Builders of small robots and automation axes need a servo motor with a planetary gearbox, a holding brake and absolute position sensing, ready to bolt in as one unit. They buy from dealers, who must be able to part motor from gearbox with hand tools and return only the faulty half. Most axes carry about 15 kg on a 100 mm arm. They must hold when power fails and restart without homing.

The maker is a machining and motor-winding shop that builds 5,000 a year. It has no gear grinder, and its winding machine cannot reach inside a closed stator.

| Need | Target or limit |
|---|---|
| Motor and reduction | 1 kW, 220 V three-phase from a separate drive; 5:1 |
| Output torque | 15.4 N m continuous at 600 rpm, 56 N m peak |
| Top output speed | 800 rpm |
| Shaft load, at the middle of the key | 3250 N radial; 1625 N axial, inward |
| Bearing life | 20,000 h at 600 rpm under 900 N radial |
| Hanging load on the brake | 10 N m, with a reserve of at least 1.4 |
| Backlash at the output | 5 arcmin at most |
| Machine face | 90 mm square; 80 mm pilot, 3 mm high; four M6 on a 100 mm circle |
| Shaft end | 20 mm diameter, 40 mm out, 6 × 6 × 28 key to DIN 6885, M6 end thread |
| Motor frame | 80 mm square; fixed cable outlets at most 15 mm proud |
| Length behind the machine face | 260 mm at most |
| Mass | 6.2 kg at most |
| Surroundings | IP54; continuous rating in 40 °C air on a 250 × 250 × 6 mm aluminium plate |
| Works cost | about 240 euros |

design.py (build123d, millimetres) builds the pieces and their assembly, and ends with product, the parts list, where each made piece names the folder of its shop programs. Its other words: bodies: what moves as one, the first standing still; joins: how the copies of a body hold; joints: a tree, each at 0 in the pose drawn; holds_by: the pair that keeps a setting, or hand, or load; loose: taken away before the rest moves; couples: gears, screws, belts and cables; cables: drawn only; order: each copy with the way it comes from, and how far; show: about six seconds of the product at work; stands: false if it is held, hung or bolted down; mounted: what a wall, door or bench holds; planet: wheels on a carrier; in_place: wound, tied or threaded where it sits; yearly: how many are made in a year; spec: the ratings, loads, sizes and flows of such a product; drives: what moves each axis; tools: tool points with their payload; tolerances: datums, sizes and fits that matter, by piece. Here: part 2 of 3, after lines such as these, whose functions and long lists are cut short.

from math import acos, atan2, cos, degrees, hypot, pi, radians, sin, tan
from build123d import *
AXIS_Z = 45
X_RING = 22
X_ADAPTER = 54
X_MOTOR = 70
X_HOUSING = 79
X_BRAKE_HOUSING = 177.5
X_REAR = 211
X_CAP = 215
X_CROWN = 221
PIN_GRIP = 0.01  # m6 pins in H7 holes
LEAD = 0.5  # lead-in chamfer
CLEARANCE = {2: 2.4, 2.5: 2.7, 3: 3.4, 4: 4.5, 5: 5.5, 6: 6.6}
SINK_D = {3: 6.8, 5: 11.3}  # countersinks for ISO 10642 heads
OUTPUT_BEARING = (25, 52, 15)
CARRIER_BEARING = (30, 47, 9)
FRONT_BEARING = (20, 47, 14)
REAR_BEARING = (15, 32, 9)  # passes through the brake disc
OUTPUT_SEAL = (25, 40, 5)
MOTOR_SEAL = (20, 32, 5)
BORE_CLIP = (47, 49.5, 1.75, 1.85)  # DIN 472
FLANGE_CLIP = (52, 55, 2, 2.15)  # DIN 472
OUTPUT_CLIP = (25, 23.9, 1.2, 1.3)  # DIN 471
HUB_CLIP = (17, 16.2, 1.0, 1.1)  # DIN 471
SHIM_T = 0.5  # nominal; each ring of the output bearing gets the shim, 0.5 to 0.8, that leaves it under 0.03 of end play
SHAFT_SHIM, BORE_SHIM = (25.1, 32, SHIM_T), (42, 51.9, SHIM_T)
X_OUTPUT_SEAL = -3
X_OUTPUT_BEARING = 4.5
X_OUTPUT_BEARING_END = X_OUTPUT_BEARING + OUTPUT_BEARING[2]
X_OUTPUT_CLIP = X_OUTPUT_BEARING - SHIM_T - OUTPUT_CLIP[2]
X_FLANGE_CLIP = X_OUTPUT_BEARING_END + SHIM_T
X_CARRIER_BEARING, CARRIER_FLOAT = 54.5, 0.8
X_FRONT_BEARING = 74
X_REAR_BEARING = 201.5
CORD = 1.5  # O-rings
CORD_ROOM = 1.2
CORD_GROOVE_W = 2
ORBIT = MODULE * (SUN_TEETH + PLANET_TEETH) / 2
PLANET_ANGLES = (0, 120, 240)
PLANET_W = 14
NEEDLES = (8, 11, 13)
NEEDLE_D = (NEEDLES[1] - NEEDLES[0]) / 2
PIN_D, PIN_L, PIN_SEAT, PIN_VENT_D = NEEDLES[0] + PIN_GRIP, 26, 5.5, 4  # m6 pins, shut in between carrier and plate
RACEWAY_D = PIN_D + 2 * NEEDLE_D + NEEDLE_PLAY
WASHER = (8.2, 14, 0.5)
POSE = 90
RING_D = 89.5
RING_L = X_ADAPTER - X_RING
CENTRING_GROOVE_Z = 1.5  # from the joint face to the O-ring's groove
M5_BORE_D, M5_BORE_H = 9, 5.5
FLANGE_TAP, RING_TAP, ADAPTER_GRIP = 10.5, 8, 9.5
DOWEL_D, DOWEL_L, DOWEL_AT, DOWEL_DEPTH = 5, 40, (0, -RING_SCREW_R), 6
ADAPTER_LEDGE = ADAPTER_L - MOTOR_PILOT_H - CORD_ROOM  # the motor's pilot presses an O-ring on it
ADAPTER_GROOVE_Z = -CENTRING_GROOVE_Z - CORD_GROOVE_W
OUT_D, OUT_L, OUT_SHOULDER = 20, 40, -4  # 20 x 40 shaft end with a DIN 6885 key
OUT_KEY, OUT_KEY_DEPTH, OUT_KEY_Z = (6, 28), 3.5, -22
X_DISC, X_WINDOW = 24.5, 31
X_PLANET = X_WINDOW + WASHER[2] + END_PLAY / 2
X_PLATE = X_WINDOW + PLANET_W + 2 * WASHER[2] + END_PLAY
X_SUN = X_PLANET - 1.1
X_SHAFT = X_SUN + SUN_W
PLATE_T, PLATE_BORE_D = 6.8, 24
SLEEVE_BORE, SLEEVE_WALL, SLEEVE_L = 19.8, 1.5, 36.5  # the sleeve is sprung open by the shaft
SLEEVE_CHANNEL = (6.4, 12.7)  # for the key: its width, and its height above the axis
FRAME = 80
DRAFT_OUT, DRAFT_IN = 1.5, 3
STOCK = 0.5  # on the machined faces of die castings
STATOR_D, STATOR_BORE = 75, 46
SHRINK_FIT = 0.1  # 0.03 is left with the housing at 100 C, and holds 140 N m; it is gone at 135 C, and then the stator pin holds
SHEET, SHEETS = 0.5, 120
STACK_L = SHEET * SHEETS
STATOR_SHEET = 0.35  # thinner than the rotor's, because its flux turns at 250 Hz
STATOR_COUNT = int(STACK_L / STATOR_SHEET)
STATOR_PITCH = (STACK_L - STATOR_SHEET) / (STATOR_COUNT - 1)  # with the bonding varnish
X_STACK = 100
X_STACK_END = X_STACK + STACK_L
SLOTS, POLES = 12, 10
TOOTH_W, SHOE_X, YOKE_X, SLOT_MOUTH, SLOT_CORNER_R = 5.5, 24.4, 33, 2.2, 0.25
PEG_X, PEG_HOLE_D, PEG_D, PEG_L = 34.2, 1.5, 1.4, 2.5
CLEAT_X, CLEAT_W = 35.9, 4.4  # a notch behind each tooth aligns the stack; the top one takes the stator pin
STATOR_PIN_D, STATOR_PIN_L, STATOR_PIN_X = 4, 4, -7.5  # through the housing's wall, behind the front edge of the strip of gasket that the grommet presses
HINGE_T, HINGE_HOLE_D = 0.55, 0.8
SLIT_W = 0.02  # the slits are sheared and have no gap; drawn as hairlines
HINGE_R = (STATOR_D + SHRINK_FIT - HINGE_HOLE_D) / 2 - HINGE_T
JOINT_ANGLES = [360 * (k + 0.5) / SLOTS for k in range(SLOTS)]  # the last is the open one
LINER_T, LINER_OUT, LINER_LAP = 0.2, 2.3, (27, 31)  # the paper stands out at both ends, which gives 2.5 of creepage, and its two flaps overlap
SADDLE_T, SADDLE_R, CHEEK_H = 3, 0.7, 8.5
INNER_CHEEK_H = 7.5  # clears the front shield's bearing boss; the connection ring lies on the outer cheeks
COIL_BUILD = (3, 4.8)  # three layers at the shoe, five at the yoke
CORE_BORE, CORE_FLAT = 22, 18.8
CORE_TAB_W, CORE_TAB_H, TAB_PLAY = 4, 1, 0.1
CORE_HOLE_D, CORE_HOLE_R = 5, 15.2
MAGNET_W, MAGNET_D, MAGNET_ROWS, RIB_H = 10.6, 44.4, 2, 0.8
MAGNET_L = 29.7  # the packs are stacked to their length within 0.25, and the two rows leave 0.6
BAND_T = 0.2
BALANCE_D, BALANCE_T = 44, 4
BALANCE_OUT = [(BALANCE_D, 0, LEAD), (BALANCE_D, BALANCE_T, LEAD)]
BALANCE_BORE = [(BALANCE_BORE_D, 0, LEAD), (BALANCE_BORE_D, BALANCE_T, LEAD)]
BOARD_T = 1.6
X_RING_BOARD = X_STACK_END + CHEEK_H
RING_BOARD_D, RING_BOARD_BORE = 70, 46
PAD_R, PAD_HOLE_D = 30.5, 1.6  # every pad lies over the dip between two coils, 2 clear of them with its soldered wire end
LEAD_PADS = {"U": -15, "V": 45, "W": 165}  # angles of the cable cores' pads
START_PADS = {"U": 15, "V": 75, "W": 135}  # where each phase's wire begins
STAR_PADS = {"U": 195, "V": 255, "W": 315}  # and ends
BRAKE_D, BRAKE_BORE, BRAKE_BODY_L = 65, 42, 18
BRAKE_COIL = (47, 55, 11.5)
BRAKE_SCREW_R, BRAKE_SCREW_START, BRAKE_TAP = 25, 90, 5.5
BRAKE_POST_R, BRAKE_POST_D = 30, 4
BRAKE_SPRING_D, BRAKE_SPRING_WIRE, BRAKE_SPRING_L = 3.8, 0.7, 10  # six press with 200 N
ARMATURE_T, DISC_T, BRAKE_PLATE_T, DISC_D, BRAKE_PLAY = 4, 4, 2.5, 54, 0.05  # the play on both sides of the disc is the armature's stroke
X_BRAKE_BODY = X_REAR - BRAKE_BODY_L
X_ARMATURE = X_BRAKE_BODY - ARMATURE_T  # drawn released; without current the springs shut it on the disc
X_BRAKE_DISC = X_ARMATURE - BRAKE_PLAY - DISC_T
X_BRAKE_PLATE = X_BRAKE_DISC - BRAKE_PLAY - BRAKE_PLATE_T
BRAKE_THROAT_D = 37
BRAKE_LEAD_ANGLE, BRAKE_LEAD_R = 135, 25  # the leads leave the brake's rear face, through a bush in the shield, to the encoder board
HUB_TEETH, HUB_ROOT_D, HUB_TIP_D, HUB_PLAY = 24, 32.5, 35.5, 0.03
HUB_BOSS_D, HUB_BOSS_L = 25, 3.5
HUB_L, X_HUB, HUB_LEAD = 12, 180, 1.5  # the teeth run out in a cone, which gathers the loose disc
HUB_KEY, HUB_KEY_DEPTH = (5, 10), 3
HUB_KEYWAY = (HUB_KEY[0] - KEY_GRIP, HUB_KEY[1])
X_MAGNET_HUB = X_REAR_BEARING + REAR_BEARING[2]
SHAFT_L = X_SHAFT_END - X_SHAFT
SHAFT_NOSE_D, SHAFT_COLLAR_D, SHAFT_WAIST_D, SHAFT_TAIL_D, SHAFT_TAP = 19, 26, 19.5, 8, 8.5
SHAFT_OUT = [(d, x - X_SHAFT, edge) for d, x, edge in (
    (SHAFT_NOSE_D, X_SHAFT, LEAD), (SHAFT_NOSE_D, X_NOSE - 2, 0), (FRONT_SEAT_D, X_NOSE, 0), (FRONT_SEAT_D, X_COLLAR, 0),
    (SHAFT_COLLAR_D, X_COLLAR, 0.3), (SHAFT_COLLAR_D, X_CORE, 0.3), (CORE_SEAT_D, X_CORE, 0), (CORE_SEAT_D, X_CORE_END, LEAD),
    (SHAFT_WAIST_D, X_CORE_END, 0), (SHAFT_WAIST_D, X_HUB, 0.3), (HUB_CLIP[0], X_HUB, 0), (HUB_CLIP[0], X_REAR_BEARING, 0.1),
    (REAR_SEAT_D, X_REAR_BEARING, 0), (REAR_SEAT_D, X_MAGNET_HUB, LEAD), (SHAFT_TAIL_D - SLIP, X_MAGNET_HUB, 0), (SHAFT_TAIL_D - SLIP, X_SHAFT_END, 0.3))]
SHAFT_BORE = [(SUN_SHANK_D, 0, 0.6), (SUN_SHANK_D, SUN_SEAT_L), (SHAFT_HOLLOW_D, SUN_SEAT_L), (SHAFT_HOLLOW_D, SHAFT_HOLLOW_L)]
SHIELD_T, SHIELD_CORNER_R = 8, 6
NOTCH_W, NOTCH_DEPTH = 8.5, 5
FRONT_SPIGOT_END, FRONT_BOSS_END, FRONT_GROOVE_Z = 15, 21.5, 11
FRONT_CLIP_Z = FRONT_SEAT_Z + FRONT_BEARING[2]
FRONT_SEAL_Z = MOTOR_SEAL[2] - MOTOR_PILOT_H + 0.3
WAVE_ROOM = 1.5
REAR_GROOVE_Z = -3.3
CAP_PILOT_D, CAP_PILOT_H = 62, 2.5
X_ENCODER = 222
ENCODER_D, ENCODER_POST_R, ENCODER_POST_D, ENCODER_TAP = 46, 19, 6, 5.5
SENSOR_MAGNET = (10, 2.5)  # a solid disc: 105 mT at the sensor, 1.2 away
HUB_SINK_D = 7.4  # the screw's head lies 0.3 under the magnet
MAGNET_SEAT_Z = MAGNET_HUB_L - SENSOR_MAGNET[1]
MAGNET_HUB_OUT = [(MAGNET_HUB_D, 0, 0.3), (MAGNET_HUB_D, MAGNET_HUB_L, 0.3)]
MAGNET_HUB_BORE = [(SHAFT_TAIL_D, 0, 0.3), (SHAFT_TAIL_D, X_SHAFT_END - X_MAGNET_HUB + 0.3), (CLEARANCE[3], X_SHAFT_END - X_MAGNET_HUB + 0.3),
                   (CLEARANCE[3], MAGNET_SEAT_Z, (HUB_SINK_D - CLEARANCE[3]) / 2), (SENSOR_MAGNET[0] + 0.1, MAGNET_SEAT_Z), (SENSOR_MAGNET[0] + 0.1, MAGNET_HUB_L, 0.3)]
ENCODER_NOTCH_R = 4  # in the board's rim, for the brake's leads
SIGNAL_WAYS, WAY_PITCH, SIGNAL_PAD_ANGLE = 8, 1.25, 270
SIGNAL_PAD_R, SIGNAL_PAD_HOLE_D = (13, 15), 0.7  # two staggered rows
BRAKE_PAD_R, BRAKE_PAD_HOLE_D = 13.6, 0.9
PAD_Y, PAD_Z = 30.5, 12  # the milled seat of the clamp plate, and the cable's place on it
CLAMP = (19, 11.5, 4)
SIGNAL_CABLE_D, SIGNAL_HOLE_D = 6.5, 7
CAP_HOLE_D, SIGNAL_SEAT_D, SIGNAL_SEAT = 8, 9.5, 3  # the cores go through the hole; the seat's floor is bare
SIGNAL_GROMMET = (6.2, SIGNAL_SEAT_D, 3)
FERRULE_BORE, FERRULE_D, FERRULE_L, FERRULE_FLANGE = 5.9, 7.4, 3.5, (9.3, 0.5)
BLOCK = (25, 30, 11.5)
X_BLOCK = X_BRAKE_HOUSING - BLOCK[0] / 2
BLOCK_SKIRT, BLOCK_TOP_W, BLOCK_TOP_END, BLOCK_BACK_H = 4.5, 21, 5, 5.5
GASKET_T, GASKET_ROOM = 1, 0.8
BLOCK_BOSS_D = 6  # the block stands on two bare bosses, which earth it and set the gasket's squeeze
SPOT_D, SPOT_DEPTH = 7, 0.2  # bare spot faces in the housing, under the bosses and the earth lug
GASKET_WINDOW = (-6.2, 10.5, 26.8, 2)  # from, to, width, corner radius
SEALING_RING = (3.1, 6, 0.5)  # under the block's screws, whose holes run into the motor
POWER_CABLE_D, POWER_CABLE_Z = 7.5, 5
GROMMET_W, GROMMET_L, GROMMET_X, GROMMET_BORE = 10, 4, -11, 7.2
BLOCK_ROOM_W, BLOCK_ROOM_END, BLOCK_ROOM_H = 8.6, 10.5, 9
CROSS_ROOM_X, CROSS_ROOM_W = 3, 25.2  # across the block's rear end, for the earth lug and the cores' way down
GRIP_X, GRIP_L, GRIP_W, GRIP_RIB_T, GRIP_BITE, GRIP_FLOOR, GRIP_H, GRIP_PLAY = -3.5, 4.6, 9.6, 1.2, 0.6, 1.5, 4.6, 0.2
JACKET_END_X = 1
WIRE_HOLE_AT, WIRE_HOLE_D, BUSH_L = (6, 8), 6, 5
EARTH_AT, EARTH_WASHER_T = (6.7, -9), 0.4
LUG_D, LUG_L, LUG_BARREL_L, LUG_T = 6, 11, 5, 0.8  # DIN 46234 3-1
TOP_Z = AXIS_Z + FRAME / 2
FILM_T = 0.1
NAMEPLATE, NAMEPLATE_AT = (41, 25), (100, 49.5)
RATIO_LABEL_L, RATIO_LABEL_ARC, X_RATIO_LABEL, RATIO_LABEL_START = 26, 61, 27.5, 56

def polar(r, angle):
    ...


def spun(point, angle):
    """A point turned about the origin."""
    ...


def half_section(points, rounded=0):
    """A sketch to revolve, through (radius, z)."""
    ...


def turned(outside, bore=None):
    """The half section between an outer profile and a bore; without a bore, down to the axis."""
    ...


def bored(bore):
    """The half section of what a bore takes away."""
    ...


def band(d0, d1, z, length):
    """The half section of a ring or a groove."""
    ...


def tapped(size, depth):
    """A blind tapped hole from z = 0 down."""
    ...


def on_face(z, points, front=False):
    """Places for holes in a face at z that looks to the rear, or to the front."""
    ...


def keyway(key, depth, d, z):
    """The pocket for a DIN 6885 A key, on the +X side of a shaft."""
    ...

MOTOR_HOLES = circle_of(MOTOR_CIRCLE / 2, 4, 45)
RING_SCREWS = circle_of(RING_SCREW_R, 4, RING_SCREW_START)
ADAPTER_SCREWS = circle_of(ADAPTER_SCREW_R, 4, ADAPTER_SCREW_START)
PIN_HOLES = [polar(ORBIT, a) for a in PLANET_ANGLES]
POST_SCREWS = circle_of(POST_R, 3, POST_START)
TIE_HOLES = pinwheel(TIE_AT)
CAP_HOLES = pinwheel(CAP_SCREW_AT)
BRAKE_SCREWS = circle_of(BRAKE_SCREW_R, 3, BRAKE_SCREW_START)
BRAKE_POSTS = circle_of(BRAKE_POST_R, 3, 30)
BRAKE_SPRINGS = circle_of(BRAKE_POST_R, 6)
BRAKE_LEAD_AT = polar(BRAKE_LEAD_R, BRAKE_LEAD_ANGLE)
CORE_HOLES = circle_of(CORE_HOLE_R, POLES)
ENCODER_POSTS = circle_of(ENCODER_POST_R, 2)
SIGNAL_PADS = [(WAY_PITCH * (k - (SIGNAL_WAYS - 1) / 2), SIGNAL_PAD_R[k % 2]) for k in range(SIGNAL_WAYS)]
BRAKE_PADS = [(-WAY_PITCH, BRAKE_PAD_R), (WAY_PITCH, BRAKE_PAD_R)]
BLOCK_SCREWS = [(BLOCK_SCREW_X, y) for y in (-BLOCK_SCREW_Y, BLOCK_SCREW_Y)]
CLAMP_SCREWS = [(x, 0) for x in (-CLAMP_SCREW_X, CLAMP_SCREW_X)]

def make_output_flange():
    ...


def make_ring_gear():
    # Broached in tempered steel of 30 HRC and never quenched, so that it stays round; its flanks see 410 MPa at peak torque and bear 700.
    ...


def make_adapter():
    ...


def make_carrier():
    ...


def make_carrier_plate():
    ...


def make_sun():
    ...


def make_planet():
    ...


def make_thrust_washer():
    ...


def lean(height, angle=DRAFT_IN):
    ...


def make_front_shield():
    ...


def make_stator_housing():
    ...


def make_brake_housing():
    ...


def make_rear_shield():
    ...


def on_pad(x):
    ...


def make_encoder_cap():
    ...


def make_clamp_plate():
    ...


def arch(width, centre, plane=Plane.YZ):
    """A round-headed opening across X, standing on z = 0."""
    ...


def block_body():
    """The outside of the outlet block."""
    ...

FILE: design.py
def cast_outlet_block():
    """As it leaves the die, parted at its underside."""
    length, width, height = BLOCK
    drop = GASKET_ROOM + SPOT_DEPTH + STOCK
    with BuildPart() as block:
        add(block_body())
        with BuildSketch():
            with Locations(*BLOCK_SCREWS):
                Circle(BLOCK_BOSS_D / 2 + 0.1)
        extrude(amount=-drop, taper=5)
        with BuildSketch(Plane.XY.offset(-drop)):
            with Locations(*BLOCK_SCREWS):
                Circle(CLEARANCE[3] / 2 + lean(drop + BLOCK_SKIRT, 4))
        extrude(amount=drop + BLOCK_SKIRT, taper=4, mode=Mode.SUBTRACT)
        # Channel for the cable with the grip's rib, room for cores and earth lug, pockets for saddle and grommet, and two core-outs
        with BuildPart(mode=Mode.SUBTRACT):
            with BuildSketch():
                with Locations(((GROMMET_X + BLOCK_ROOM_END + 1) / 2, 0)):
                    RectangleRounded(BLOCK_ROOM_END - GROMMET_X - 1, BLOCK_ROOM_W, 1.5)
                with Locations(((CROSS_ROOM_X + BLOCK_ROOM_END) / 2, 0)):
                    RectangleRounded(BLOCK_ROOM_END - CROSS_ROOM_X, CROSS_ROOM_W, 1.5)
            extrude(amount=BLOCK_ROOM_H, taper=DRAFT_IN)
            with BuildSketch(Plane.XZ):
                Polygon((BLOCK_TOP_END - 0.5, BLOCK_ROOM_H), (length / 2, 2.6), (length / 2, BLOCK_ROOM_H), align=None)
            extrude(amount=width, both=True, mode=Mode.SUBTRACT)
            with BuildSketch(Plane.YZ):
                Polygon((BLOCK_TOP_W / 2 - 1, BLOCK_ROOM_H), (CROSS_ROOM_W / 2, BLOCK_SKIRT - 0.5), (CROSS_ROOM_W / 2, BLOCK_ROOM_H), align=None)
                mirror(about=Plane.YZ)
            extrude(amount=length, both=True, mode=Mode.SUBTRACT)
            with BuildPart(mode=Mode.SUBTRACT):
                with BuildSketch(Plane.XY.offset(BLOCK_ROOM_H)):
                    with Locations((GRIP_X, 0)):
                        Rectangle(GRIP_RIB_T + 0.3, width)
                extrude(amount=POWER_CABLE_Z + 0.6 - BLOCK_ROOM_H, taper=DRAFT_IN)
                with BuildSketch(Plane.YZ):
                    with Locations((0, POWER_CABLE_Z - GRIP_BITE)):
                        Circle(POWER_CABLE_D / 2)
                extrude(amount=length, both=True, mode=Mode.SUBTRACT)
        with BuildSketch():
            with Locations((GRIP_X, 0)):
                RectangleRounded(GRIP_L + 3 * GRIP_PLAY, GRIP_W + 3 * GRIP_PLAY, 0.5)
        extrude(amount=GRIP_H - GASKET_ROOM + GRIP_PLAY, taper=DRAFT_IN, mode=Mode.SUBTRACT)
        with BuildPart(mode=Mode.SUBTRACT):
            extrude(arch(GROMMET_W, POWER_CABLE_Z), length, both=True)
            with BuildSketch():
                with Locations((GROMMET_X + GROMMET_L / 2, 0)):
                    Rectangle(GROMMET_L + lean(height), width)
            extrude(amount=height, taper=DRAFT_IN, mode=Mode.INTERSECT)
        extrude(Pos(GROMMET_X + 1, 0, 0) * arch(POWER_CABLE_D + 0.7, POWER_CABLE_Z), -4, mode=Mode.SUBTRACT)
        with Locations((-7.8, -9.5), (-7.8, 9.5)):
            Cone(2.7, 2.2, 5, align=(Align.CENTER, Align.CENTER, Align.MIN), mode=Mode.SUBTRACT)
    return block.part


def make_outlet_block():
    with BuildPart() as block:
        add(cast_outlet_block())
        split(bisect_by=Plane.XY.offset(-GASKET_ROOM - SPOT_DEPTH))
    return block.part


def make_cable_saddle():
    # The lower jaw of the power cable's grip; it stands on the housing, in a pocket of the block
    centre = GASKET_ROOM + POWER_CABLE_Z + GRIP_BITE
    with BuildPart() as saddle:
        with BuildSketch():
            RectangleRounded(GRIP_L, GRIP_W, 0.5)
        extrude(amount=GRIP_H, taper=1)
        with BuildSketch(Plane.YZ):
            with Locations((0, centre)):
                Circle(POWER_CABLE_D / 2)
        extrude(amount=GRIP_L, both=True, mode=Mode.SUBTRACT)
        with BuildSketch(Plane.XY.offset(GRIP_FLOOR)):
            Rectangle(GRIP_L - 2 * GRIP_RIB_T - 0.3, 2 * GRIP_W)
        extrude(amount=GRIP_H, taper=-1, mode=Mode.SUBTRACT)
    return saddle.part


def make_outlet_gasket():
    start, end, width, radius = GASKET_WINDOW
    with BuildPart() as gasket:
        with BuildSketch():
            RectangleRounded(*BLOCK[:2], 0.8)
            with Locations(((start + end) / 2, 0)):
                RectangleRounded(end - start, width, radius, mode=Mode.SUBTRACT)
        extrude(amount=GASKET_T)
    return gasket.part


def make_power_grommet():
    # Proud of its pocket and tight on the cable, so that the block squeezes it by a fifth and it seals
    with BuildPart() as grommet:
        with BuildSketch():
            add(arch(GROMMET_W + 0.4, POWER_CABLE_Z + 0.1, Plane.XY))
            with Locations((0, POWER_CABLE_Z)):
                Circle(GROMMET_BORE / 2, mode=Mode.SUBTRACT)
        extrude(amount=GROMMET_L)
    return grommet.part


# ======== Stator ========
def lip(x, gap):
    """The point at x that lies gap short of the middle of the slot beside the tooth on +X."""
    return x, x * tan(pi / SLOTS) - gap / cos(pi / SLOTS)


def slot_outline():
    """The slot between the tooth on +X and the next one, with its mouth, which runs into the bore."""
    side = [lip(STATOR_BORE / 2 - 2, SLOT_MOUTH / 2), lip(SHOE_X, SLOT_MOUTH / 2), (SHOE_X, TOOTH_W / 2), (YOKE_X, TOOTH_W / 2)]
    return [*side, lip(YOKE_X, 0), *(spun((x, -y), 360 / SLOTS) for x, y in side[::-1])]


def make_stator_lamination():
    with BuildPart() as lamination:
        with BuildSketch():
            Circle((STATOR_D + SHRINK_FIT) / 2)
            Circle(STATOR_BORE / 2, mode=Mode.SUBTRACT)
            with PolarLocations(0, SLOTS):
                Polygon(*slot_outline(), align=None, mode=Mode.SUBTRACT)
            with PolarLocations(PEG_X, SLOTS):
                Circle(PEG_HOLE_D / 2, mode=Mode.SUBTRACT)
            with PolarLocations(CLEAT_X, SLOTS):
                Rectangle(3, CLEAT_W, align=(Align.MIN, Align.CENTER), mode=Mode.SUBTRACT)
            with Locations(*(Location(polar(HINGE_R, a), a) for a in JOINT_ANGLES)):
                Circle(HINGE_HOLE_D / 2, mode=Mode.SUBTRACT)
                Rectangle(5, SLIT_W, align=(Align.MAX, Align.CENTER), mode=Mode.SUBTRACT)
            with Locations(Location(polar(HINGE_R, JOINT_ANGLES[-1]), JOINT_ANGLES[-1])):
                Rectangle(2, HINGE_HOLE_D, align=(Align.MIN, Align.CENTER), mode=Mode.SUBTRACT)
        extrude(amount=STATOR_SHEET)
    return lamination.part


def make_tooth_insulator():
    with BuildPart() as insulator:
        with BuildSketch(Plane.YZ.offset(SHOE_X - 0.5)) as saddle:
            Rectangle(TOOTH_W, SADDLE_T, align=(Align.CENTER, Align.MIN))
            fillet(saddle.vertices().group_by(Axis.Y)[-1], SADDLE_R)
        extrude(amount=YOKE_X - SHOE_X + 1)
        with BuildSketch():
            with Locations((SHOE_X, 0)):
                Rectangle(1.2, 11.4, align=(Align.MAX, Align.CENTER))
        extrude(amount=INNER_CHEEK_H, taper=1)
        with BuildSketch():
            with Locations((YOKE_X, 0)):
                Rectangle(1.3, 16.8, align=(Align.MIN, Align.CENTER))
        extrude(amount=CHEEK_H, taper=1)
        with BuildSketch():
            with Locations((PEG_X + 0.2, 0)):
                Rectangle(1.8, 4)
        extrude(amount=1.5, taper=1)
        with BuildSketch():
            with Locations((PEG_X, 0)):
                Circle(PEG_D / 2)
        extrude(amount=-PEG_L, taper=1)
    return insulator.part


def make_slot_liner():
    # One for each side of a coil. Its flaps are folded over the wire and overlap, which shuts the slot's mouth and parts the phases.
    t, (outer_end, inner_end) = LINER_T, LINER_LAP
    outer, inner = 0.02, 0.04 + t
    with BuildPart() as liner:
        with BuildSketch():
            Polygon(lip(outer_end, outer), lip(YOKE_X, outer), (YOKE_X, TOOTH_W / 2), (SHOE_X, TOOTH_W / 2), lip(SHOE_X, inner), lip(inner_end, inner),
                    lip(inner_end, inner + t), lip(SHOE_X + t, inner + t), (SHOE_X + t, TOOTH_W / 2 + t), (YOKE_X - t, TOOTH_W / 2 + t),
                    lip(YOKE_X - t, outer + t), lip(outer_end, outer + t), align=None)
        extrude(amount=STACK_L / 2 + LINER_OUT, both=True, dir=(0, 0, 1))
    return liner.part


def make_coil():
    # 32 turns of 0.85 mm wire, laid in layers of 8, 8, 8, 5 and 3 while the pack lies open; drawn as their envelope
    width, length = TOOTH_W + 2 * LINER_T, STACK_L + 2 * SADDLE_T
    with BuildPart() as coil:
        for x, build in zip((SHOE_X + LINER_T, YOKE_X - LINER_T), COIL_BUILD):
            with BuildSketch(Plane.YZ.offset(x)):
                RectangleRounded(width + 2 * build, length + 2 * build, SADDLE_R + build)
        loft(ruled=True)
        with BuildSketch(Plane.YZ):
            RectangleRounded(width, length, SADDLE_R)
        extrude(amount=STATOR_D / 2, mode=Mode.SUBTRACT)
    return coil.part


def make_connection_ring():
    with BuildPart() as board:
        revolve(band(RING_BOARD_BORE, RING_BOARD_D, 0, BOARD_T), Axis.Z)
        with Locations(*(polar(PAD_R, a) for pads in (LEAD_PADS, START_PADS, STAR_PADS) for a in pads.values())):
            Hole(PAD_HOLE_D / 2)
    return board.part


# ======== Rotor ========
def core_outline():
    """Ten flats for the magnets, with a rib at each corner."""
    w = MAGNET_W / 2 + 0.05
    pocket = [(CORE_FLAT + RIB_H, -w), (CORE_FLAT, -w), (CORE_FLAT, w), (CORE_FLAT + RIB_H, w)]
    return [spun(p, 360 * k / POLES) for k in range(POLES) for p in pocket]


def make_rotor_lamination():
    with BuildPart() as lamination:
        with BuildSketch():
            Polygon(*core_outline(), align=None)
            Circle(CORE_BORE / 2, mode=Mode.SUBTRACT)
            with Locations((CORE_BORE / 2 - CORE_TAB_H + TAB_PLAY, 0)):
                Rectangle(1.5, CORE_TAB_W - TAB_PLAY, align=(Align.MIN, Align.CENTER))
            with Locations(*CORE_HOLES):
                Circle(CORE_HOLE_D / 2, mode=Mode.SUBTRACT)
        extrude(amount=SHEET)
    return lamination.part


def make_magnet():
    with BuildPart() as magnet:
        with BuildSketch():
            Circle(MAGNET_D / 2)
            with Locations((CORE_FLAT, 0)):
                Rectangle(10, MAGNET_W, align=(Align.MIN, Align.CENTER), mode=Mode.INTERSECT)
        extrude(amount=MAGNET_L)
    return magnet.part


def make_balance_ring():
    with BuildPart() as ring:
        revolve(turned(BALANCE_OUT, BALANCE_BORE), Axis.Z)
    return ring.part


CORE_KEYWAY = (CORE_TAB_W, STACK_L + BALANCE_T + 9)  # runs out past the rear end of the core's seat
CORE_KEYWAY_Z = X_STACK - X_SHAFT - 2.5 + CORE_KEYWAY[1] / 2
HUB_KEY_Z = X_HUB + HUB_L / 2 - X_SHAFT


def make_motor_shaft():
    with BuildPart() as shaft:
        revolve(turned(SHAFT_OUT), Axis.Z)
        revolve(bored(SHAFT_BORE), Axis.Z, mode=Mode.SUBTRACT)
        revolve(band(HUB_CLIP[1], HUB_CLIP[0] + 1, X_HUB + HUB_L - X_SHAFT, HUB_CLIP[3]), Axis.Z, mode=Mode.SUBTRACT)
        add(keyway(CORE_KEYWAY, CORE_TAB_H, CORE_BORE, CORE_KEYWAY_Z), mode=Mode.SUBTRACT)
        add(keyway(HUB_KEYWAY, HUB_KEY_DEPTH, HUB_CLIP[0], HUB_KEY_Z), mode=Mode.SUBTRACT)
        with Locations((0, 0, SHAFT_L)):
            add(tapped(3, SHAFT_TAP), mode=Mode.SUBTRACT)
    return shaft.part


def make_magnet_hub():
    with BuildPart() as hub:
        revolve(turned(MAGNET_HUB_OUT, MAGNET_HUB_BORE), Axis.Z)
    return hub.part


def make_encoder_board():
    with BuildPart() as board:
        Cylinder(ENCODER_D / 2, BOARD_T, align=(Align.CENTER, Align.CENTER, Align.MIN))
        with Locations(*ENCODER_POSTS):
            Hole(CLEARANCE[2.5] / 2)
        with Locations(polar(ENCODER_D / 2, BRAKE_LEAD_ANGLE)):
            Hole(ENCODER_NOTCH_R)
        with Locations(*(spun(p, SIGNAL_PAD_ANGLE - 90) for p in SIGNAL_PADS)):
            Hole(SIGNAL_PAD_HOLE_D / 2)
        with Locations(*(spun(p, BRAKE_LEAD_ANGLE - 90) for p in BRAKE_PADS)):
            Hole(BRAKE_PAD_HOLE_D / 2)
    return board.part


# ======== Bought parts, to their catalogue sizes ========
def make_tube(bore, outside, length, edge=0):
    with BuildPart() as tube:
        revolve(turned([(outside, 0, edge), (outside, length, edge)], [(bore, 0, edge), (bore, length, edge)] if bore else None), Axis.Z)
    return tube.part


def make_bearing_ring(size, inner):
    bore, outside, width = size
    between = bore + 0.32 * (outside - bore)
    with BuildPart() as ring:
        if inner:
            revolve(turned([(between, 0), (between, width)], [(bore, 0, 0.3), (bore, width, 0.3)]), Axis.Z)
        else:
            revolve(turned([(outside, 0, 0.3), (outside, width, 0.3)], [(between + 0.1, 0), (between + 0.1, width)]), Axis.Z)
    return ring.part


def make_needle_cage():
    bore, outside, width = NEEDLES
    with BuildPart() as cage:
        revolve(band(bore + 0.7, outside - 0.7, 0, width), Axis.Z)
        with BuildSketch(Plane.XY.offset(1.5)):
            with PolarLocations((PIN_D + RACEWAY_D) / 4, 12):
                Circle(NEEDLE_D / 2)
        extrude(amount=width - 3)
    return cage.part


def make_lip_seal(size):
    """DIN 3760 A, its closed face at z = 0; the lip presses 0.15 into the shaft's circle, and the rubber rim 0.1 into its seat."""
    r, outer, w = size[0] / 2, size[1] / 2 + 0.1, size[2]
    with BuildPart() as seal:
        revolve(half_section([(r + 0.8, 0), (outer - 0.4, 0), (outer, 0.4), (outer, w - 0.6), (outer - 0.6, w), (outer - 1.6, w), (outer - 1.6, 1.5), (r + 2.2, 1.5),
                              (r + 2.2, w - 0.8), (r + 0.6, w - 0.8), (r - 0.15, w - 1.6), (r - 0.15, w - 2), (r + 0.8, w - 3)]), Axis.Z)
    return seal.part


def make_circlip(size, inside=False):
    seat, groove, thickness, _ = size
    way, wide = (-1, 4.4) if inside else (1, seat / 8)
    with BuildPart() as clip:
        with BuildSketch():
            Circle(groove / 2 + (not inside) * wide * 0.8)
            Circle(groove / 2 - inside * wide * 0.8, mode=Mode.SUBTRACT)
            lugs = [polar(groove / 2 + way * wide * 0.75, 180 + a) for a in (-16, 16)]
            with Locations(*lugs):
                Circle(wide * 0.62)
                Circle(wide * 0.27, mode=Mode.SUBTRACT)
            Polygon((0, 0), polar(seat, 172), polar(seat, 188), align=None, mode=Mode.SUBTRACT)
        extrude(amount=thickness)
    return clip.part


def make_wave_washer():
    """Three waves, drawn 0.2 higher than its room."""
    thickness, rise = 0.4, (WAVE_ROOM + 0.2 - 0.4) / 2
    with BuildPart() as washer:
        rims = [Edge.make_spline([Vector(*polar(r, a), rise * (1 + cos(radians(3 * a)))) for a in range(0, 360, 10)], periodic=True) for r in (13, 15.5)]
        add(Solid.extrude(Face.make_surface_from_curves(*rims), (0, 0, thickness)))
    return washer.part


def make_o_ring(bore):
    with BuildPart() as ring:
        Torus((bore + CORD) / 2, CORD / 2)
    return ring.part


def make_key(size):
    with BuildPart() as key:
        with BuildSketch(Plane.YZ):
            SlotOverall(size[1], size[0], rotation=90)
        extrude(amount=size[0])
        chamfer(key.edges().group_by(Axis.X)[0] + key.edges().group_by(Axis.X)[-1], 0.3)
    return key.part


def shank(size, length):
    tip = 0.12 * min(size, 5)
    return [(0, -length), (size / 2 - tip, -length), (size / 2, tip - length)]


def make_cap_screw(size, length):
    head, key = {3: (5.5, 2.5), 4: (7, 3), 5: (8.5, 4), 6: (10, 5)}[size]
    with BuildPart() as screw:
        revolve(half_section([*shank(size, length), (size / 2, 0), (head / 2, 0), (head / 2, 0.9 * size), (0.45 * head, size), (0, size)]), Axis.Z)
        with BuildSketch(Plane.XY.offset(size)):
            RegularPolygon(key / 2, 6, major_radius=False)
        extrude(amount=-0.55 * size, mode=Mode.SUBTRACT)
    return screw.part


def make_sunk_screw(size, length):
    head, key = 2.24 * size, {3: 2, 5: 3}[size]
    with BuildPart() as screw:
        revolve(half_section([*shank(size, length), (size / 2, (size - head) / 2), (head / 2, 0), (0, 0)]), Axis.Z)
        with BuildSketch():
            RegularPolygon(key / 2, 6, major_radius=False)
        extrude(amount=-0.44 * size, mode=Mode.SUBTRACT)
    return screw.part


def make_pan_screw(size, length):
    head, high = {2: (4, 1.6), 2.5: (5, 2.1), 3: (5.6, 2.4)}[size]
    with BuildPart() as screw:
        revolve(half_section([*shank(size, length), (size / 2, 0), (head / 2, 0), (head / 2, 0.45 * high), (0.43 * head, 0.8 * high), (0.29 * head, high), (0, high)]), Axis.Z)
        with BuildSketch(Plane.XY.offset(high)):
            Rectangle(0.5 * head, 0.12 * head)
            Rectangle(0.12 * head, 0.5 * head)
        extrude(amount=-0.6 * high, mode=Mode.SUBTRACT)
    return screw.part


def make_brake_magnet():
    with BuildPart() as body:
        revolve(turned([(BRAKE_D, 0, 0.3), (BRAKE_D, BRAKE_BODY_L, LEAD)], [(BRAKE_BORE, 0, 0.3), (BRAKE_BORE, BRAKE_BODY_L, LEAD)]), Axis.Z)
        revolve(band(*BRAKE_COIL[:2], 0, BRAKE_COIL[2]), Axis.Z, mode=Mode.SUBTRACT)
        with Locations(*on_face(BRAKE_BODY_L, BRAKE_SCREWS)):
            Hole(3 / 2, BRAKE_TAP)
        with Locations(*on_face(0, BRAKE_SPRINGS, front=True)):
            Hole(BRAKE_SPRING_D / 2 + 0.1, BRAKE_SPRING_L)
        with Locations(*on_face(BRAKE_BODY_L, [BRAKE_LEAD_AT])):
            CounterBoreHole(2, WIRE_HOLE_D / 2 + 0.25, 1.5, BRAKE_BODY_L - BRAKE_COIL[2])
    return body.part


def make_brake_spring():
    rise = BRAKE_SPRING_L - BRAKE_SPRING_WIRE
    with BuildPart() as spring:
        with BuildLine():
            path = Helix(rise / 9, rise, (BRAKE_SPRING_D - BRAKE_SPRING_WIRE) / 2, (0, 0, BRAKE_SPRING_WIRE / 2))
        with BuildSketch(Plane(path @ 0, z_dir=path % 0)):
            Circle(BRAKE_SPRING_WIRE / 2)
        sweep(is_frenet=True)
    return spring.part


def make_brake_armature():
    with BuildPart() as armature:
        with BuildSketch():
            Circle(BRAKE_D / 2)
            Circle(BRAKE_THROAT_D / 2, mode=Mode.SUBTRACT)
            with Locations(*BRAKE_POSTS):
                Circle(BRAKE_POST_D / 2 + 0.05, mode=Mode.SUBTRACT)
        extrude(amount=ARMATURE_T)
    return armature.part


def make_brake_plate():
    with BuildPart() as plate:
        revolve(band(BRAKE_THROAT_D, BRAKE_D, 0, BRAKE_PLATE_T), Axis.Z)
        with BuildSketch():
            with Locations(*BRAKE_POSTS):
                Circle(BRAKE_POST_D / 2)
        extrude(amount=X_BRAKE_BODY - X_BRAKE_PLATE)
    return plate.part


def hub_teeth(play=0.0):
    """The outline of the brake hub; with play, of the hole in the disc."""
    root, tip, step = HUB_ROOT_D / 2 + play, HUB_TIP_D / 2 + play, 360 / HUB_TEETH
    wider = degrees(play / root)
    tooth = [(root, -0.35 * step - wider), (tip, -0.15 * step - wider), (tip, 0.15 * step + wider), (root, 0.35 * step + wider)]
    return [polar(r, a + k * step) for k in range(HUB_TEETH) for r, a in tooth]


def make_brake_disc():
    with BuildPart() as disc:
        with BuildSketch():
            Circle(DISC_D / 2)
            Polygon(*hub_teeth(HUB_PLAY), align=None, mode=Mode.SUBTRACT)
        extrude(amount=DISC_T)
    return disc.part


def make_brake_hub():
    with BuildPart() as hub:
        with BuildSketch():
            Polygon(*hub_teeth(), align=None)
        extrude(amount=HUB_L)
        revolve(turned([(HUB_BOSS_D, 0), (HUB_BOSS_D, HUB_BOSS_L), (HUB_TIP_D + 0.5, HUB_BOSS_L), (HUB_TIP_D + 0.5, HUB_L, HUB_LEAD + 0.5)],
                       [(HUB_CLIP[0] + 0.02, 0, LEAD), (HUB_CLIP[0] + 0.02, HUB_L, 0.2)]), Axis.Z, mode=Mode.INTERSECT)
        Box(HUB_CLIP[0] / 2 + 2.3, HUB_KEY[0] + 0.02, 2 * HUB_L, align=(Align.MIN, Align.CENTER, Align.CENTER), mode=Mode.SUBTRACT)
    return hub.part


def make_earth_lug():
    """Its barrel points along +Y."""
    with BuildPart() as lug:
        with BuildSketch():
            Circle(LUG_D / 2)
            Rectangle(2, LUG_L, align=(Align.CENTER, Align.MIN))
            Circle(1.6, mode=Mode.SUBTRACT)
        extrude(amount=LUG_T)
        with BuildSketch(Plane.XZ.offset(-LUG_L)):
            with Locations((0, 1.65)):
                Circle(1.6)
                Circle(0.8, mode=Mode.SUBTRACT)
        extrude(amount=LUG_BARREL_L)
    return lug.part


def make_earth_washer():
    with BuildPart() as washer:
        with BuildSketch():
            Circle(3)
            Circle(1.6, mode=Mode.SUBTRACT)
            with PolarLocations(3, 9):
                Rectangle(1.4, 0.3, mode=Mode.SUBTRACT)
        extrude(amount=EARTH_WASHER_T)
    return washer.part


def make_core_bush():
    with BuildPart() as bush:
        revolve(turned([(WIRE_HOLE_D + 0.05, -BUSH_L, 0.2), (WIRE_HOLE_D + 0.05, 0), (WIRE_HOLE_D + 1, 0), (WIRE_HOLE_D + 1, 0.5)],
                       [(WIRE_HOLE_D - 1, -BUSH_L), (WIRE_HOLE_D - 1, 0.5, 0.3)]), Axis.Z)
    return bush.part


def make_ferrule():
    """As crimped."""
    flange_d, flange_t = FERRULE_FLANGE
    with BuildPart() as ferrule:
        revolve(turned([(FERRULE_D, -FERRULE_L, 0.2), (FERRULE_D, 0), (flange_d, 0), (flange_d, flange_t)],
                       [(FERRULE_BORE, -FERRULE_L), (FERRULE_BORE, flange_t, 0.3)]), Axis.Z)
    return ferrule.part


def sleeve_outline(wall=0.0):
    """Round the shaft, and from there straight over the key on +X."""
    r, half, top = SLEEVE_BORE / 2 + wall, SLEEVE_CHANNEL[0] / 2 + wall / 2, SLEEVE_CHANNEL[1] + wall
    leave = degrees(atan2(half, top) + acos(r / hypot(half, top)))
    with BuildSketch() as sketch:
        with BuildLine():
            Polyline(polar(r, leave), (top, half), (top, -half), polar(r, -leave))
            ThreePointArc(polar(r, -leave), (-r, 0), polar(r, leave))
        make_face()
        fillet(sketch.vertices().group_by(Axis.X)[-1], 0.5 + wall)
    return sketch.sketch


def make_shaft_sleeve():
    with BuildPart() as sleeve:
        extrude(sleeve_outline(SLEEVE_WALL), SLEEVE_L, dir=(0, 0, 1))
        fillet(sleeve.edges().group_by(Axis.Z)[0], 1)
        extrude(Pos(0, 0, SLEEVE_WALL) * sleeve_outline(), SLEEVE_L, dir=(0, 0, 1), mode=Mode.SUBTRACT)
    return sleeve.part


def make_nameplate():
    with BuildPart() as label:
        with BuildSketch():
            RectangleRounded(*NAMEPLATE, 1.5)
        extrude(amount=FILM_T)
    return label.part


def make_ratio_label():
    with BuildPart() as label:
        revolve(band(RING_D, RING_D + 2 * FILM_T, 0, RATIO_LABEL_L), Axis.Z, RATIO_LABEL_ARC)
    return label.part


# ======== Places ========
def at(x, across=(0, 0), turn=0):
    """On the axis at station x, or beside it."""
    return Location(Plane((x, 0, AXIS_Z), x_dir=(0, 1, 0), z_dir=(1, 0, 0))) * Location(across, turn)


def carried(x, across=(0, 0), turn=0):
    """The same, on what turns with the shafts."""
    return at(x, turn=POSE) * Location(across, turn)


def outlet(x=0, y=0, z=0):
    """On the housing's top face, under the outlet block."""
    return Pos(X_BLOCK + x, y, TOP_Z + z)


def on_cap(x=0, z=0):
    return at(X_CAP) * on_pad(x) * Pos(0, 0, z)


def on_board(angle):
    """The middle of the encoder board's rear face, with +Y towards this angle."""
    return at(X_ENCODER + BOARD_T, turn=angle - 90)


FLIP = Rot(180, 0, 0)
TEETH = [360 * k / SLOTS for k in range(SLOTS)]
X_MID_STACK = X_STACK + STACK_L / 2
X_PADS = X_RING_BOARD + BOARD_T

if __name__ == "__main__":
    planet, washer, needles, pin = make_planet(), make_thrust_washer(), make_needle_cage(), make_tube(0, PIN_D, PIN_L, 0.5)
    stator_sheet, rotor_sheet = make_stator_lamination(), make_rotor_lamination()
    insulator, liner, coil, magnet, balance_ring = make_tooth_insulator(), make_slot_liner(), make_coil(), make_magnet(), make_balance_ring()
    brake_spring, bush = make_brake_spring(), make_core_bush()
    m5_long, m5, m6, m4, m4_long, m3_long = (make_cap_screw(*s) for s in ((5, 35), (5, 16), (6, 20), (4, 12), (4, 45), (3, 16)))
    m5_sunk, m3_sunk, m3_pan, m25_pan, m2_pan = make_sunk_screw(5, 16), make_sunk_screw(3, 8), make_pan_screw(3, 10), make_pan_screw(2.5, 6), make_pan_screw(2, 8)
    assembly = Compound(children=[
        at(0) * make_output_flange(),  # Output flange-1

        at(X_RING) * make_ring_gear(),  # Ring gear-1
        at(X_ADAPTER) * make_adapter(),  # Adapter-1
        at(X_RING + (RING_L - DOWEL_L) / 2, DOWEL_AT) * make_tube(0, DOWEL_D + PIN_GRIP, DOWEL_L, 0.5),  # Dowel-1
        *[at(X_ADAPTER - M5_BORE_H, p) * m5_long for p in RING_SCREWS],  # Ring screw
        *[at(X_ADAPTER + ADAPTER_GRIP, p) * m5 for p in ADAPTER_SCREWS],  # Adapter screw
        *[at(x + CORD_GROOVE_W / 2) * make_o_ring(65) for x in (X_RING + CENTRING_GROOVE_Z, X_ADAPTER + ADAPTER_GROOVE_Z)],  # Gearbox O-ring
        at(X_ADAPTER + ADAPTER_LEDGE + CORD_ROOM / 2) * make_o_ring(67),  # Pilot O-ring-1
        at(X_OUTPUT_SEAL) * make_lip_seal(OUTPUT_SEAL),  # Output seal-1
        at(X_OUTPUT_BEARING) * make_bearing_ring(OUTPUT_BEARING, False),  # Output bearing outer-1
        at(X_OUTPUT_BEARING) * make_bearing_ring(OUTPUT_BEARING, True),  # Output bearing inner-1
        at(X_CARRIER_BEARING) * make_bearing_ring(CARRIER_BEARING, False),  # Carrier bearing outer-1
        at(X_CARRIER_BEARING) * make_bearing_ring(CARRIER_BEARING, True),  # Carrier bearing inner-1
        at(X_OUTPUT_BEARING_END) * make_tube(*BORE_SHIM),  # Bore shim-1
        at(X_FLANGE_CLIP) * make_circlip(FLANGE_CLIP, inside=True),  # Flange circlip-1
        at(X_MOTOR + FRONT_CLIP_Z) * make_circlip(BORE_CLIP, inside=True),  # Bore circlip-1
        carried(0) * make_carrier(),  # Carrier-1
        carried(X_PLATE) * make_carrier_plate(),  # Carrier plate-1
        *[carried(X_PLATE + PLATE_T - 0.05, p) * m5_sunk for p in POST_SCREWS],  # Carrier screw
        carried(X_OUTPUT_BEARING - SHIM_T) * make_tube(*SHAFT_SHIM),  # Shaft shim-1
        carried(X_OUTPUT_CLIP) * make_circlip(OUTPUT_CLIP),  # Output circlip-1
        carried(OUT_KEY_Z, (OUT_D / 2 - OUT_KEY_DEPTH, 0)) * make_key(OUT_KEY),  # Output key-1
        carried(-OUT_L - SLEEVE_WALL) * make_shaft_sleeve(),  # Shaft sleeve-1
        *[carried((X_WINDOW + X_PLATE - PIN_L) / 2, p) * pin for p in PIN_HOLES],  # Planet pin
        *[carried(x, p) * washer for x in (X_WINDOW, X_PLATE - WASHER[2]) for p in PIN_HOLES],  # Thrust washer
        *[carried(X_PLANET + (PLANET_W - NEEDLES[2]) / 2, p) * needles for p in PIN_HOLES],  # Needle cage
        *[carried(X_PLANET, polar(ORBIT, a), a) * planet for a in PLANET_ANGLES],  # Planet
        carried(X_SUN) * make_sun(),  # Sun-1
        carried(X_SHAFT) * make_motor_shaft(),  # Motor shaft-1
        *[carried(x) * balance_ring for x in (X_STACK - BALANCE_T, X_STACK_END)],  # Balance ring
        *[carried(X_STACK + k * SHEET) * rotor_sheet for k in range(SHEETS)],  # Rotor lamination
        *[carried(x, turn=360 * k / POLES) * magnet for x in (X_STACK, X_STACK_END - MAGNET_L) for k in range(POLES)],  # Magnet
        carried(X_STACK) * make_tube(MAGNET_D, MAGNET_D + 2 * BAND_T, STACK_L),  # Magnet band-1
        carried(X_SHAFT + HUB_KEY_Z, (HUB_CLIP[0] / 2 - HUB_KEY_DEPTH, 0)) * make_key(HUB_KEY),  # Hub key-1
        carried(X_HUB) * make_brake_hub(),  # Brake hub-1
        carried(X_HUB + HUB_L) * make_circlip(HUB_CLIP),  # Hub circlip-1
        carried(X_MAGNET_HUB) * make_magnet_hub(),  # Magnet hub-1
        carried(X_MAGNET_HUB + MAGNET_SEAT_Z - (HUB_SINK_D - SINK_D[3]) / 2 - 0.04) * make_sunk_screw(3, 10),  # Hub screw-1
        carried(X_MAGNET_HUB + MAGNET_SEAT_Z) * make_tube(0, *SENSOR_MAGNET, 0.2),  # Sensor magnet-1
        at(X_MOTOR) * make_front_shield(),  # Front shield-1
        *[at(X_MOTOR + SHIELD_T, p) * m6 for p in MOTOR_HOLES],  # Motor screw
        *[at(X_MOTOR + NOTCH_DEPTH, p) * FLIP * m4 for p in TIE_HOLES],  # Front tie screw
        at(X_MOTOR + FRONT_SEAL_Z) * FLIP * make_lip_seal(MOTOR_SEAL),  # Motor seal-1
        at(X_FRONT_BEARING) * make_bearing_ring(FRONT_BEARING, False),  # Front bearing outer-1
        at(X_FRONT_BEARING) * make_bearing_ring(FRONT_BEARING, True),  # Front bearing inner-1
        at(X_MOTOR + FRONT_GROOVE_Z + CORD_GROOVE_W / 2) * make_o_ring(72),  # Front O-ring-1
        at(X_HOUSING) * make_stator_housing(),  # Stator housing-1
        *[at(X_STACK + k * STATOR_PITCH) * stator_sheet for k in range(STATOR_COUNT)],  # Stator lamination
        *[at(x, turn=a) * way * insulator for x, way in ((X_STACK, FLIP), (X_STACK_END, Location())) for a in TEETH],  # Tooth insulator
        *[at(X_MID_STACK, turn=a) * way * liner for way in (Location(), FLIP) for a in TEETH],  # Slot liner
        *[at(X_MID_STACK, turn=a) * coil for a in TEETH],  # Coil
        at(X_RING_BOARD) * make_connection_ring(),  # Connection ring-1
        outlet(STATOR_PIN_X, z=-STATOR_PIN_L) * make_tube(2.4, STATOR_PIN_D + PIN_GRIP, STATOR_PIN_L, 0.3),  # Stator pin-1
        outlet() * make_outlet_gasket(),  # Outlet gasket-1
        outlet(z=GASKET_ROOM) * make_outlet_block(),  # Outlet block-1
        outlet(GROMMET_X, z=GASKET_ROOM) * Plane.YZ.location * make_power_grommet(),  # Power grommet-1
        outlet(GRIP_X) * make_cable_saddle(),  # Cable saddle-1
        *[outlet(*p, GASKET_ROOM + BLOCK_SKIRT) * make_tube(*SEALING_RING) for p in BLOCK_SCREWS],  # Sealing ring
        *[outlet(*p, GASKET_ROOM + BLOCK_SKIRT + SEALING_RING[2]) * m3_pan for p in BLOCK_SCREWS],  # Outlet screw
        outlet(*WIRE_HOLE_AT) * bush,  # Core bush-1
        outlet(*EARTH_AT, -SPOT_DEPTH) * make_earth_washer(),  # Earth washer-1
        outlet(*EARTH_AT, EARTH_WASHER_T - SPOT_DEPTH) * make_earth_lug(),  # Earth lug-1
        outlet(*EARTH_AT, EARTH_WASHER_T + LUG_T - SPOT_DEPTH) * make_pan_screw(3, 6),  # Earth screw-1
        at(X_BRAKE_HOUSING) * make_brake_housing(),  # Brake housing-1
        at(X_BRAKE_BODY) * make_brake_magnet(),  # Brake magnet-1
        at(X_BRAKE_BODY + 0.5) * make_tube(*BRAKE_COIL[:2], BRAKE_COIL[2] - 0.5),  # Brake coil-1
        *[at(X_BRAKE_BODY, p) * brake_spring for p in BRAKE_SPRINGS],  # Brake spring
        at(X_ARMATURE) * make_brake_armature(),  # Brake armature-1
        at(X_BRAKE_PLATE) * make_brake_plate(),  # Brake plate-1
        carried(X_BRAKE_DISC) * make_brake_disc(),  # Brake disc-1
        *[at(X_CAP - 0.04, p) * m3_sunk for p in BRAKE_SCREWS],  # Brake screw
        at(X_REAR) * make_rear_shield(),  # Rear shield-1
        at(X_CAP, BRAKE_LEAD_AT) * bush,  # Core bush-2
        at(X_REAR + REAR_GROOVE_Z + CORD_GROOVE_W / 2) * make_o_ring(71),  # Rear O-ring-1
        at(X_REAR_BEARING) * make_bearing_ring(REAR_BEARING, False),  # Rear bearing outer-1
        at(X_REAR_BEARING) * make_bearing_ring(REAR_BEARING, True),  # Rear bearing inner-1
        at(X_MAGNET_HUB - 0.1) * make_wave_washer(),  # Wave washer-1
        *[at(X_CAP, p) * m4_long for p in TIE_HOLES],  # Rear tie screw
        at(X_ENCODER) * make_encoder_board(),  # Encoder board-1
        *[at(X_ENCODER + BOARD_T, p) * m25_pan for p in ENCODER_POSTS],  # Board screw
        at(X_CAP + CORD_ROOM / 2) * make_o_ring(CAP_PILOT_D),  # Cap O-ring-1
        at(X_CAP) * make_encoder_cap(),  # Encoder cap-1
        *[at(X_CROWN, p) * m3_long for p in CAP_HOLES],  # Cap screw
        on_cap(z=-SIGNAL_SEAT) * make_ferrule(),  # Cable ferrule-1
        on_cap(z=FERRULE_FLANGE[1] - SIGNAL_SEAT) * make_tube(*SIGNAL_GROMMET),  # Signal grommet-1
        on_cap() * make_clamp_plate(),  # Clamp plate-1
        *[on_cap(x, CLAMP[2]) * m2_pan for x, _ in CLAMP_SCREWS],  # Clamp screw
        Location((NAMEPLATE_AT[0], -FRAME / 2, NAMEPLATE_AT[1]), (90, 0, 0)) * make_nameplate(),  # Nameplate-1
        at(X_RATIO_LABEL, turn=RATIO_LABEL_START) * make_ratio_label(),  # Ratio label-1
    ])


# ======== Cables ========
def cable(d, finish, *points):
    """A cable on the case, running smoothly through its points."""
    ways = [Vector(points[min(k + 1, len(points) - 1)]) - Vector(points[max(k - 1, 0)]) for k in range(len(points))]
    return {"d": d, "finish": finish, "through": [["case", [round(v, 2) for v in p], [round(v, 3) for v in way.normalized()]] for p, way in zip(points, ways)]}


def inside(x, r, angle):
    """A point in the motor."""
    y, z = polar(r, angle)
    return x, y, AXIS_Z + z


CABLE_Z = TOP_Z + GASKET_ROOM + POWER_CABLE_Z
X_JACKET = X_BLOCK + JACKET_END_X
X_SIGNAL = X_CAP + PAD_Z
POWER_END, SIGNAL_END = (211, 180, 30), (212, 164, 40)
POWER_RUN = [(X_JACKET, 0, CABLE_Z), (150, 0, CABLE_Z), (135, 0, 90.5), (117, 5, 90.5), (100, 21, 89), (88, 44, 81), (90, 64, 68), (110, 78, 52), (142, 90, 38),
             (166, 111, 28), (185, 147, 12), (192, 195, 6), (182, 254, 4), (143, 300, 4), (86, 320, 4), (25, 309, 4), (-17, 267, 4), (-31, 209, 4), (-23, 161, 4),
             (-2, 132, 4), (25, 120, 4), (60, 120, 4), (100, 128, 5), (141, 143, 10), (182, 157, 21), POWER_END]
SIGNAL_RUN = [(X_SIGNAL, 0, AXIS_Z + PAD_Y - SIGNAL_SEAT - FERRULE_L), (X_SIGNAL, 0, AXIS_Z + 30), (X_SIGNAL, 0, AXIS_Z + 37), (224, 0, 96), (219, 7, 114), (214, 24, 122), (210, 57, 116), (207, 87, 100),
              (202, 111, 72), (195, 125, 45), (181, 148, 29), (156, 171, 10), (109, 184, 4), (67, 178, 4), (44, 160, 6), (46, 141, 10), (74, 129, 14), (112, 129, 19),
              (153, 136, 26), (187, 147, 35), SIGNAL_END]

X_CROSSOVER = X_RING_BOARD - 0.8
SLEEVED_D, CORE_D, BRAKE_LEAD_D, SIGNAL_CORE_D = 1.4, 1.7, 1, 0.8
CROSSOVER_LANES = (25.9, 27.5)
# Along each wire the coils alternate in sense. Seen from the bore, U and W begin clockwise and V counter-clockwise
PHASE_TEETH = {"U": (30, 0, 180, 210), "V": (90, 60, -120, -90), "W": (150, 120, 300, 330)}  # the coils that one wire runs through
COLOURS = {"U": "#2f6fd0 plastic", "V": "#7a5cc0 plastic", "W": "white plastic"}
EARTH_COLOUR, SLEEVING = "#b9d840 plastic", "#efe8d0 plastic"
SIGNAL_COLOURS = ("#9fd8c0 plastic", "white plastic", "brown plastic", "white plastic", "#9fd8c0 plastic", "#e8d9b0 plastic", "white plastic", "#9fd8c0 plastic")


def under_block(*points):
    return [tuple(outlet(*p).position) for p in points]


def phase_core(phase, start, place, behind):
    """A core from the jacket's end, down through the bush, to its pad; it is laced to the connection ring and set in its resin."""
    pad, x, y = LEAD_PADS[phase], WIRE_HOLE_AT[0] + place[0], WIRE_HOLE_AT[1] + place[1]
    way = 1 if pad > 80 else -1
    down = under_block((JACKET_END_X, *start), (x - 2, start[0] + 0.8, start[1]), (x - 0.5, y - 2.8, start[1] - 1.5 + 0.4 * start[0]),
                       (x, y, 1.2), (x, y, -2), (x, y, -BUSH_L))
    round_the_bore = [inside(X_PADS + behind, PAD_R + 1, a) for a in range(77 + 14 * way, pad - 12 * way, 18 * way)]
    return cable(CORE_D, COLOURS[phase], *down, *round_the_bore, inside(X_PADS + 2.5, PAD_R, pad - 3 * way), inside(X_PADS, PAD_R, pad))


def earth_core():
    """It lies in a loop with 25 of slack, so that it is the last core to take a pull."""
    x, mouth, height = EARTH_AT[0], EARTH_AT[1] + LUG_L, EARTH_WASHER_T - SPOT_DEPTH + 1.65
    return cable(CORE_D, EARTH_COLOUR, *under_block((JACKET_END_X, 0, 4.1), (3.4, -1.2, 4), (4.6, -4.5, 5.2), (5.2, -8.4, 6), (7.3, -9.6, 5.2), (8.4, -6.5, 4.9),
                                                    (8.3, -1, 5), (8.6, 2.6, 4.6), (8.3, 4.2, 3.2), (x + 0.4, mouth + 1.5, height + 0.1), (x, mouth - 1, height)))


def winding(phase):
    """The phase's wire, in glass-silk sleeving wherever it is off its coils: from its pad through four coils to the star point."""
    teeth, crown, (inner, outer) = PHASE_TEETH[phase], X_STACK_END + SADDLE_T + 3, CROSSOVER_LANES
    toward = lambda pad, tooth, share: pad + ((tooth - pad + 180) % 360 - 180) * share
    links = [cable(SLEEVED_D, SLEEVING, inside(X_RING_BOARD, PAD_R, pad), inside(X_RING_BOARD - 1.5, PAD_R, toward(pad, tooth, 0.1)),
                   inside(crown - 1, PAD_R, toward(pad, tooth, 0.5))) for pad, tooth in ((START_PADS[phase], teeth[0]), (STAR_PADS[phase], teeth[-1]))]
    for a, b in zip(teeth, teeth[1:]):
        first, steps = min(a, b), abs(b - a) // 15
        lane = lambda k: 29.5 if steps == 2 else inner if k <= steps / 2 else outer
        height = lambda k: crown if k in (0, steps) or steps == 2 else X_CROSSOVER
        links.append(cable(SLEEVED_D, SLEEVING, *(inside(height(k), lane(k), first + 15 * k) for k in range(steps + 1))))
    return links


def over_board(angle, *points):
    """Points above the encoder board: across, outward in the direction of the angle, and up from its face."""
    return [tuple((on_board(angle) * Pos(*p)).position) for p in points]


def brake_lead(side, finish):
    """From the brake's coil, through the shield's bush and the notch in the board's rim, to its pad."""
    u, board = side * WAY_PITCH / 2, X_ENCODER + BOARD_T
    return cable(BRAKE_LEAD_D, finish, *over_board(BRAKE_LEAD_ANGLE, *((u * apart, r, x - board) for r, x, apart in (
        (BRAKE_LEAD_R, X_BRAKE_BODY + BRAKE_COIL[2], 1), (BRAKE_LEAD_R - 0.3, X_REAR - 1, 1), (BRAKE_LEAD_R - 1.2, X_CAP, 1), (22.3, X_CAP + 3.5, 1),
        (21.8, X_ENCODER + 0.5, 1), (19.8, board + 1.8, 1), (17, board + 2.8, 1.2), (BRAKE_PAD_R + 0.6, board + 2, 1.8), (BRAKE_PAD_R, board, 2)))))


def signal_core(way, finish):
    """From its pad, in a loop back across the board to the jacket's end: long enough to solder with the cap held aside."""
    (u, r), over = SIGNAL_PADS[way], 5.6
    x, y = polar(1.8, 360 * (way + 0.5) / SIGNAL_WAYS)
    loop = over_board(SIGNAL_PAD_ANGLE, (u, r, 0), (u, r + 1.2, 1.7), (u, 19.3, 1.8), (u, 21.3, over - 1.9), (u, 19, over),
                      (u - 4, 9, over), (u - 9, 0, over - 0.4), (0.8 * u - 5, -12, over - 0.8))
    return cable(SIGNAL_CORE_D, finish, *loop, (X_SIGNAL + y, x, SIGNAL_RUN[0][2] - 3), (X_SIGNAL + y, x, SIGNAL_RUN[0][2]))


def loose_core(d, finish, start, *steps):
    return cable(d, finish, start, *(tuple(Vector(start) + Vector(step)) for step in steps))


# Supplies, all from the drive, which is a unit of its own and holds the fuses and the overload protection:
# - 220 V three-phase, 4.85 A rated and 18.2 A peak: cores U, V, W of 0.75 mm2 in the power cable, to the connection ring and the twelve coils.
# - Protective earth: green-yellow core of the power cable, to the lug on a serrated washer and a bare spot face of the stator housing.
# - 24 V, 0.35 A from the drive's brake output: a twisted pair of its own in the encoder cable, across the encoder board and its surge diode,
#   to the brake coil. The drive's stop input cuts phases and brake supply.
# - 5 V, 0.1 A, a 3.6 V backup cell (15 uA at rest) and an RS-485 pair: three pairs in the encoder cable, to the encoder board.
#   The cable's screen ends on the ferrule in the cap.
# Both cables have cross-linked jackets for 125 C, and cores insulated with FEP for 200 C.
CABLES = [
    cable(POWER_CABLE_D, "black rubber", *POWER_RUN),
    cable(SIGNAL_CABLE_D, "black rubber", *SIGNAL_RUN),
    phase_core("U", (1.7, 5.8), (1.5, 0), 4.6), phase_core("V", (0, 7.5), (0, 1.3), 2), phase_core("W", (-1.7, 5.8), (-0.1, -1.1), 3.5),
    earth_core(),
    *[link for phase in "UVW" for link in winding(phase)],
    brake_lead(1, "red plastic"), brake_lead(-1, "black plastic"),
    *[signal_core(k, finish) for k, finish in enumerate(SIGNAL_COLOURS)],
    # The loose ends that go to the drive
    loose_core(CORE_D, EARTH_COLOUR, POWER_END, (5, 8, 5), (4, 22, 12)),
    loose_core(CORE_D, COLOURS["U"], POWER_END, (7, 8, 4), (9, 20, 12), (4, 30, 20)),
    loose_core(CORE_D, COLOURS["V"], POWER_END, (8, 8, 4), (10, 22, 14)),
    loose_core(CORE_D, COLOURS["W"], POWER_END, (6, 8, 4), (7, 21, 12)),
    *[loose_core(SIGNAL_CORE_D, finish, SIGNAL_END, (6, 6, 2), (14, 14 - 0.4 * k, 4), (28 + 0.3 * k, 22 - 0.8 * k, 10 - 0.8 * k)) for k, finish in enumerate(SIGNAL_COLOURS)],
]


# ======== Product ========
def copies(name, count, first=1):
    return [f"{name}-{k}" for k in range(first, first + count)]


def made(name, material, finish, **more):
    return {name: {"folder": name.lower().replace(" ", "_"), "material": material, "finish": finish, **more}}


def bought(name, what, **more):
    return {name: {"bought": what, **more}}


def steel(grams, finish="steel"):
    return {"material": "steel", "finish": finish, "grams": grams}


def put(way, travel, *names, **more):
    return {"put": list(names), "from": way, "travel": travel, **more}


FRONT, REAR, UP = [-1, 0, 0], [1, 0, 0], [0, 0, 1]
BLACK, GEARBOX_BLACK = "#25292d paint", "#33363b paint"
BRAKE = "spring-applied holding brake 65 mm, 3.2 N m, 24 V 8.5 W"
BRAKE_PARTS = ["Brake magnet-1", "Brake coil-1", *copies("Brake spring", 6), "Brake armature-1", "Brake plate-1", "Brake disc-1"]
THIN_BEARING = "ball bearing 6906-ZZ 30x47x9"
FKM = {"material": "rubber FKM", "finish": "black rubber"}  # NBR lasts only to 100 C
STATOR_SHEETS, ROTOR_SHEETS = copies("Stator lamination", STATOR_COUNT), copies("Rotor lamination", SHEETS)
MAGNETS = copies("Magnet", POLES * MAGNET_ROWS)
PLANET_BODIES = [f"planet {k}" for k in (1, 2, 3)]
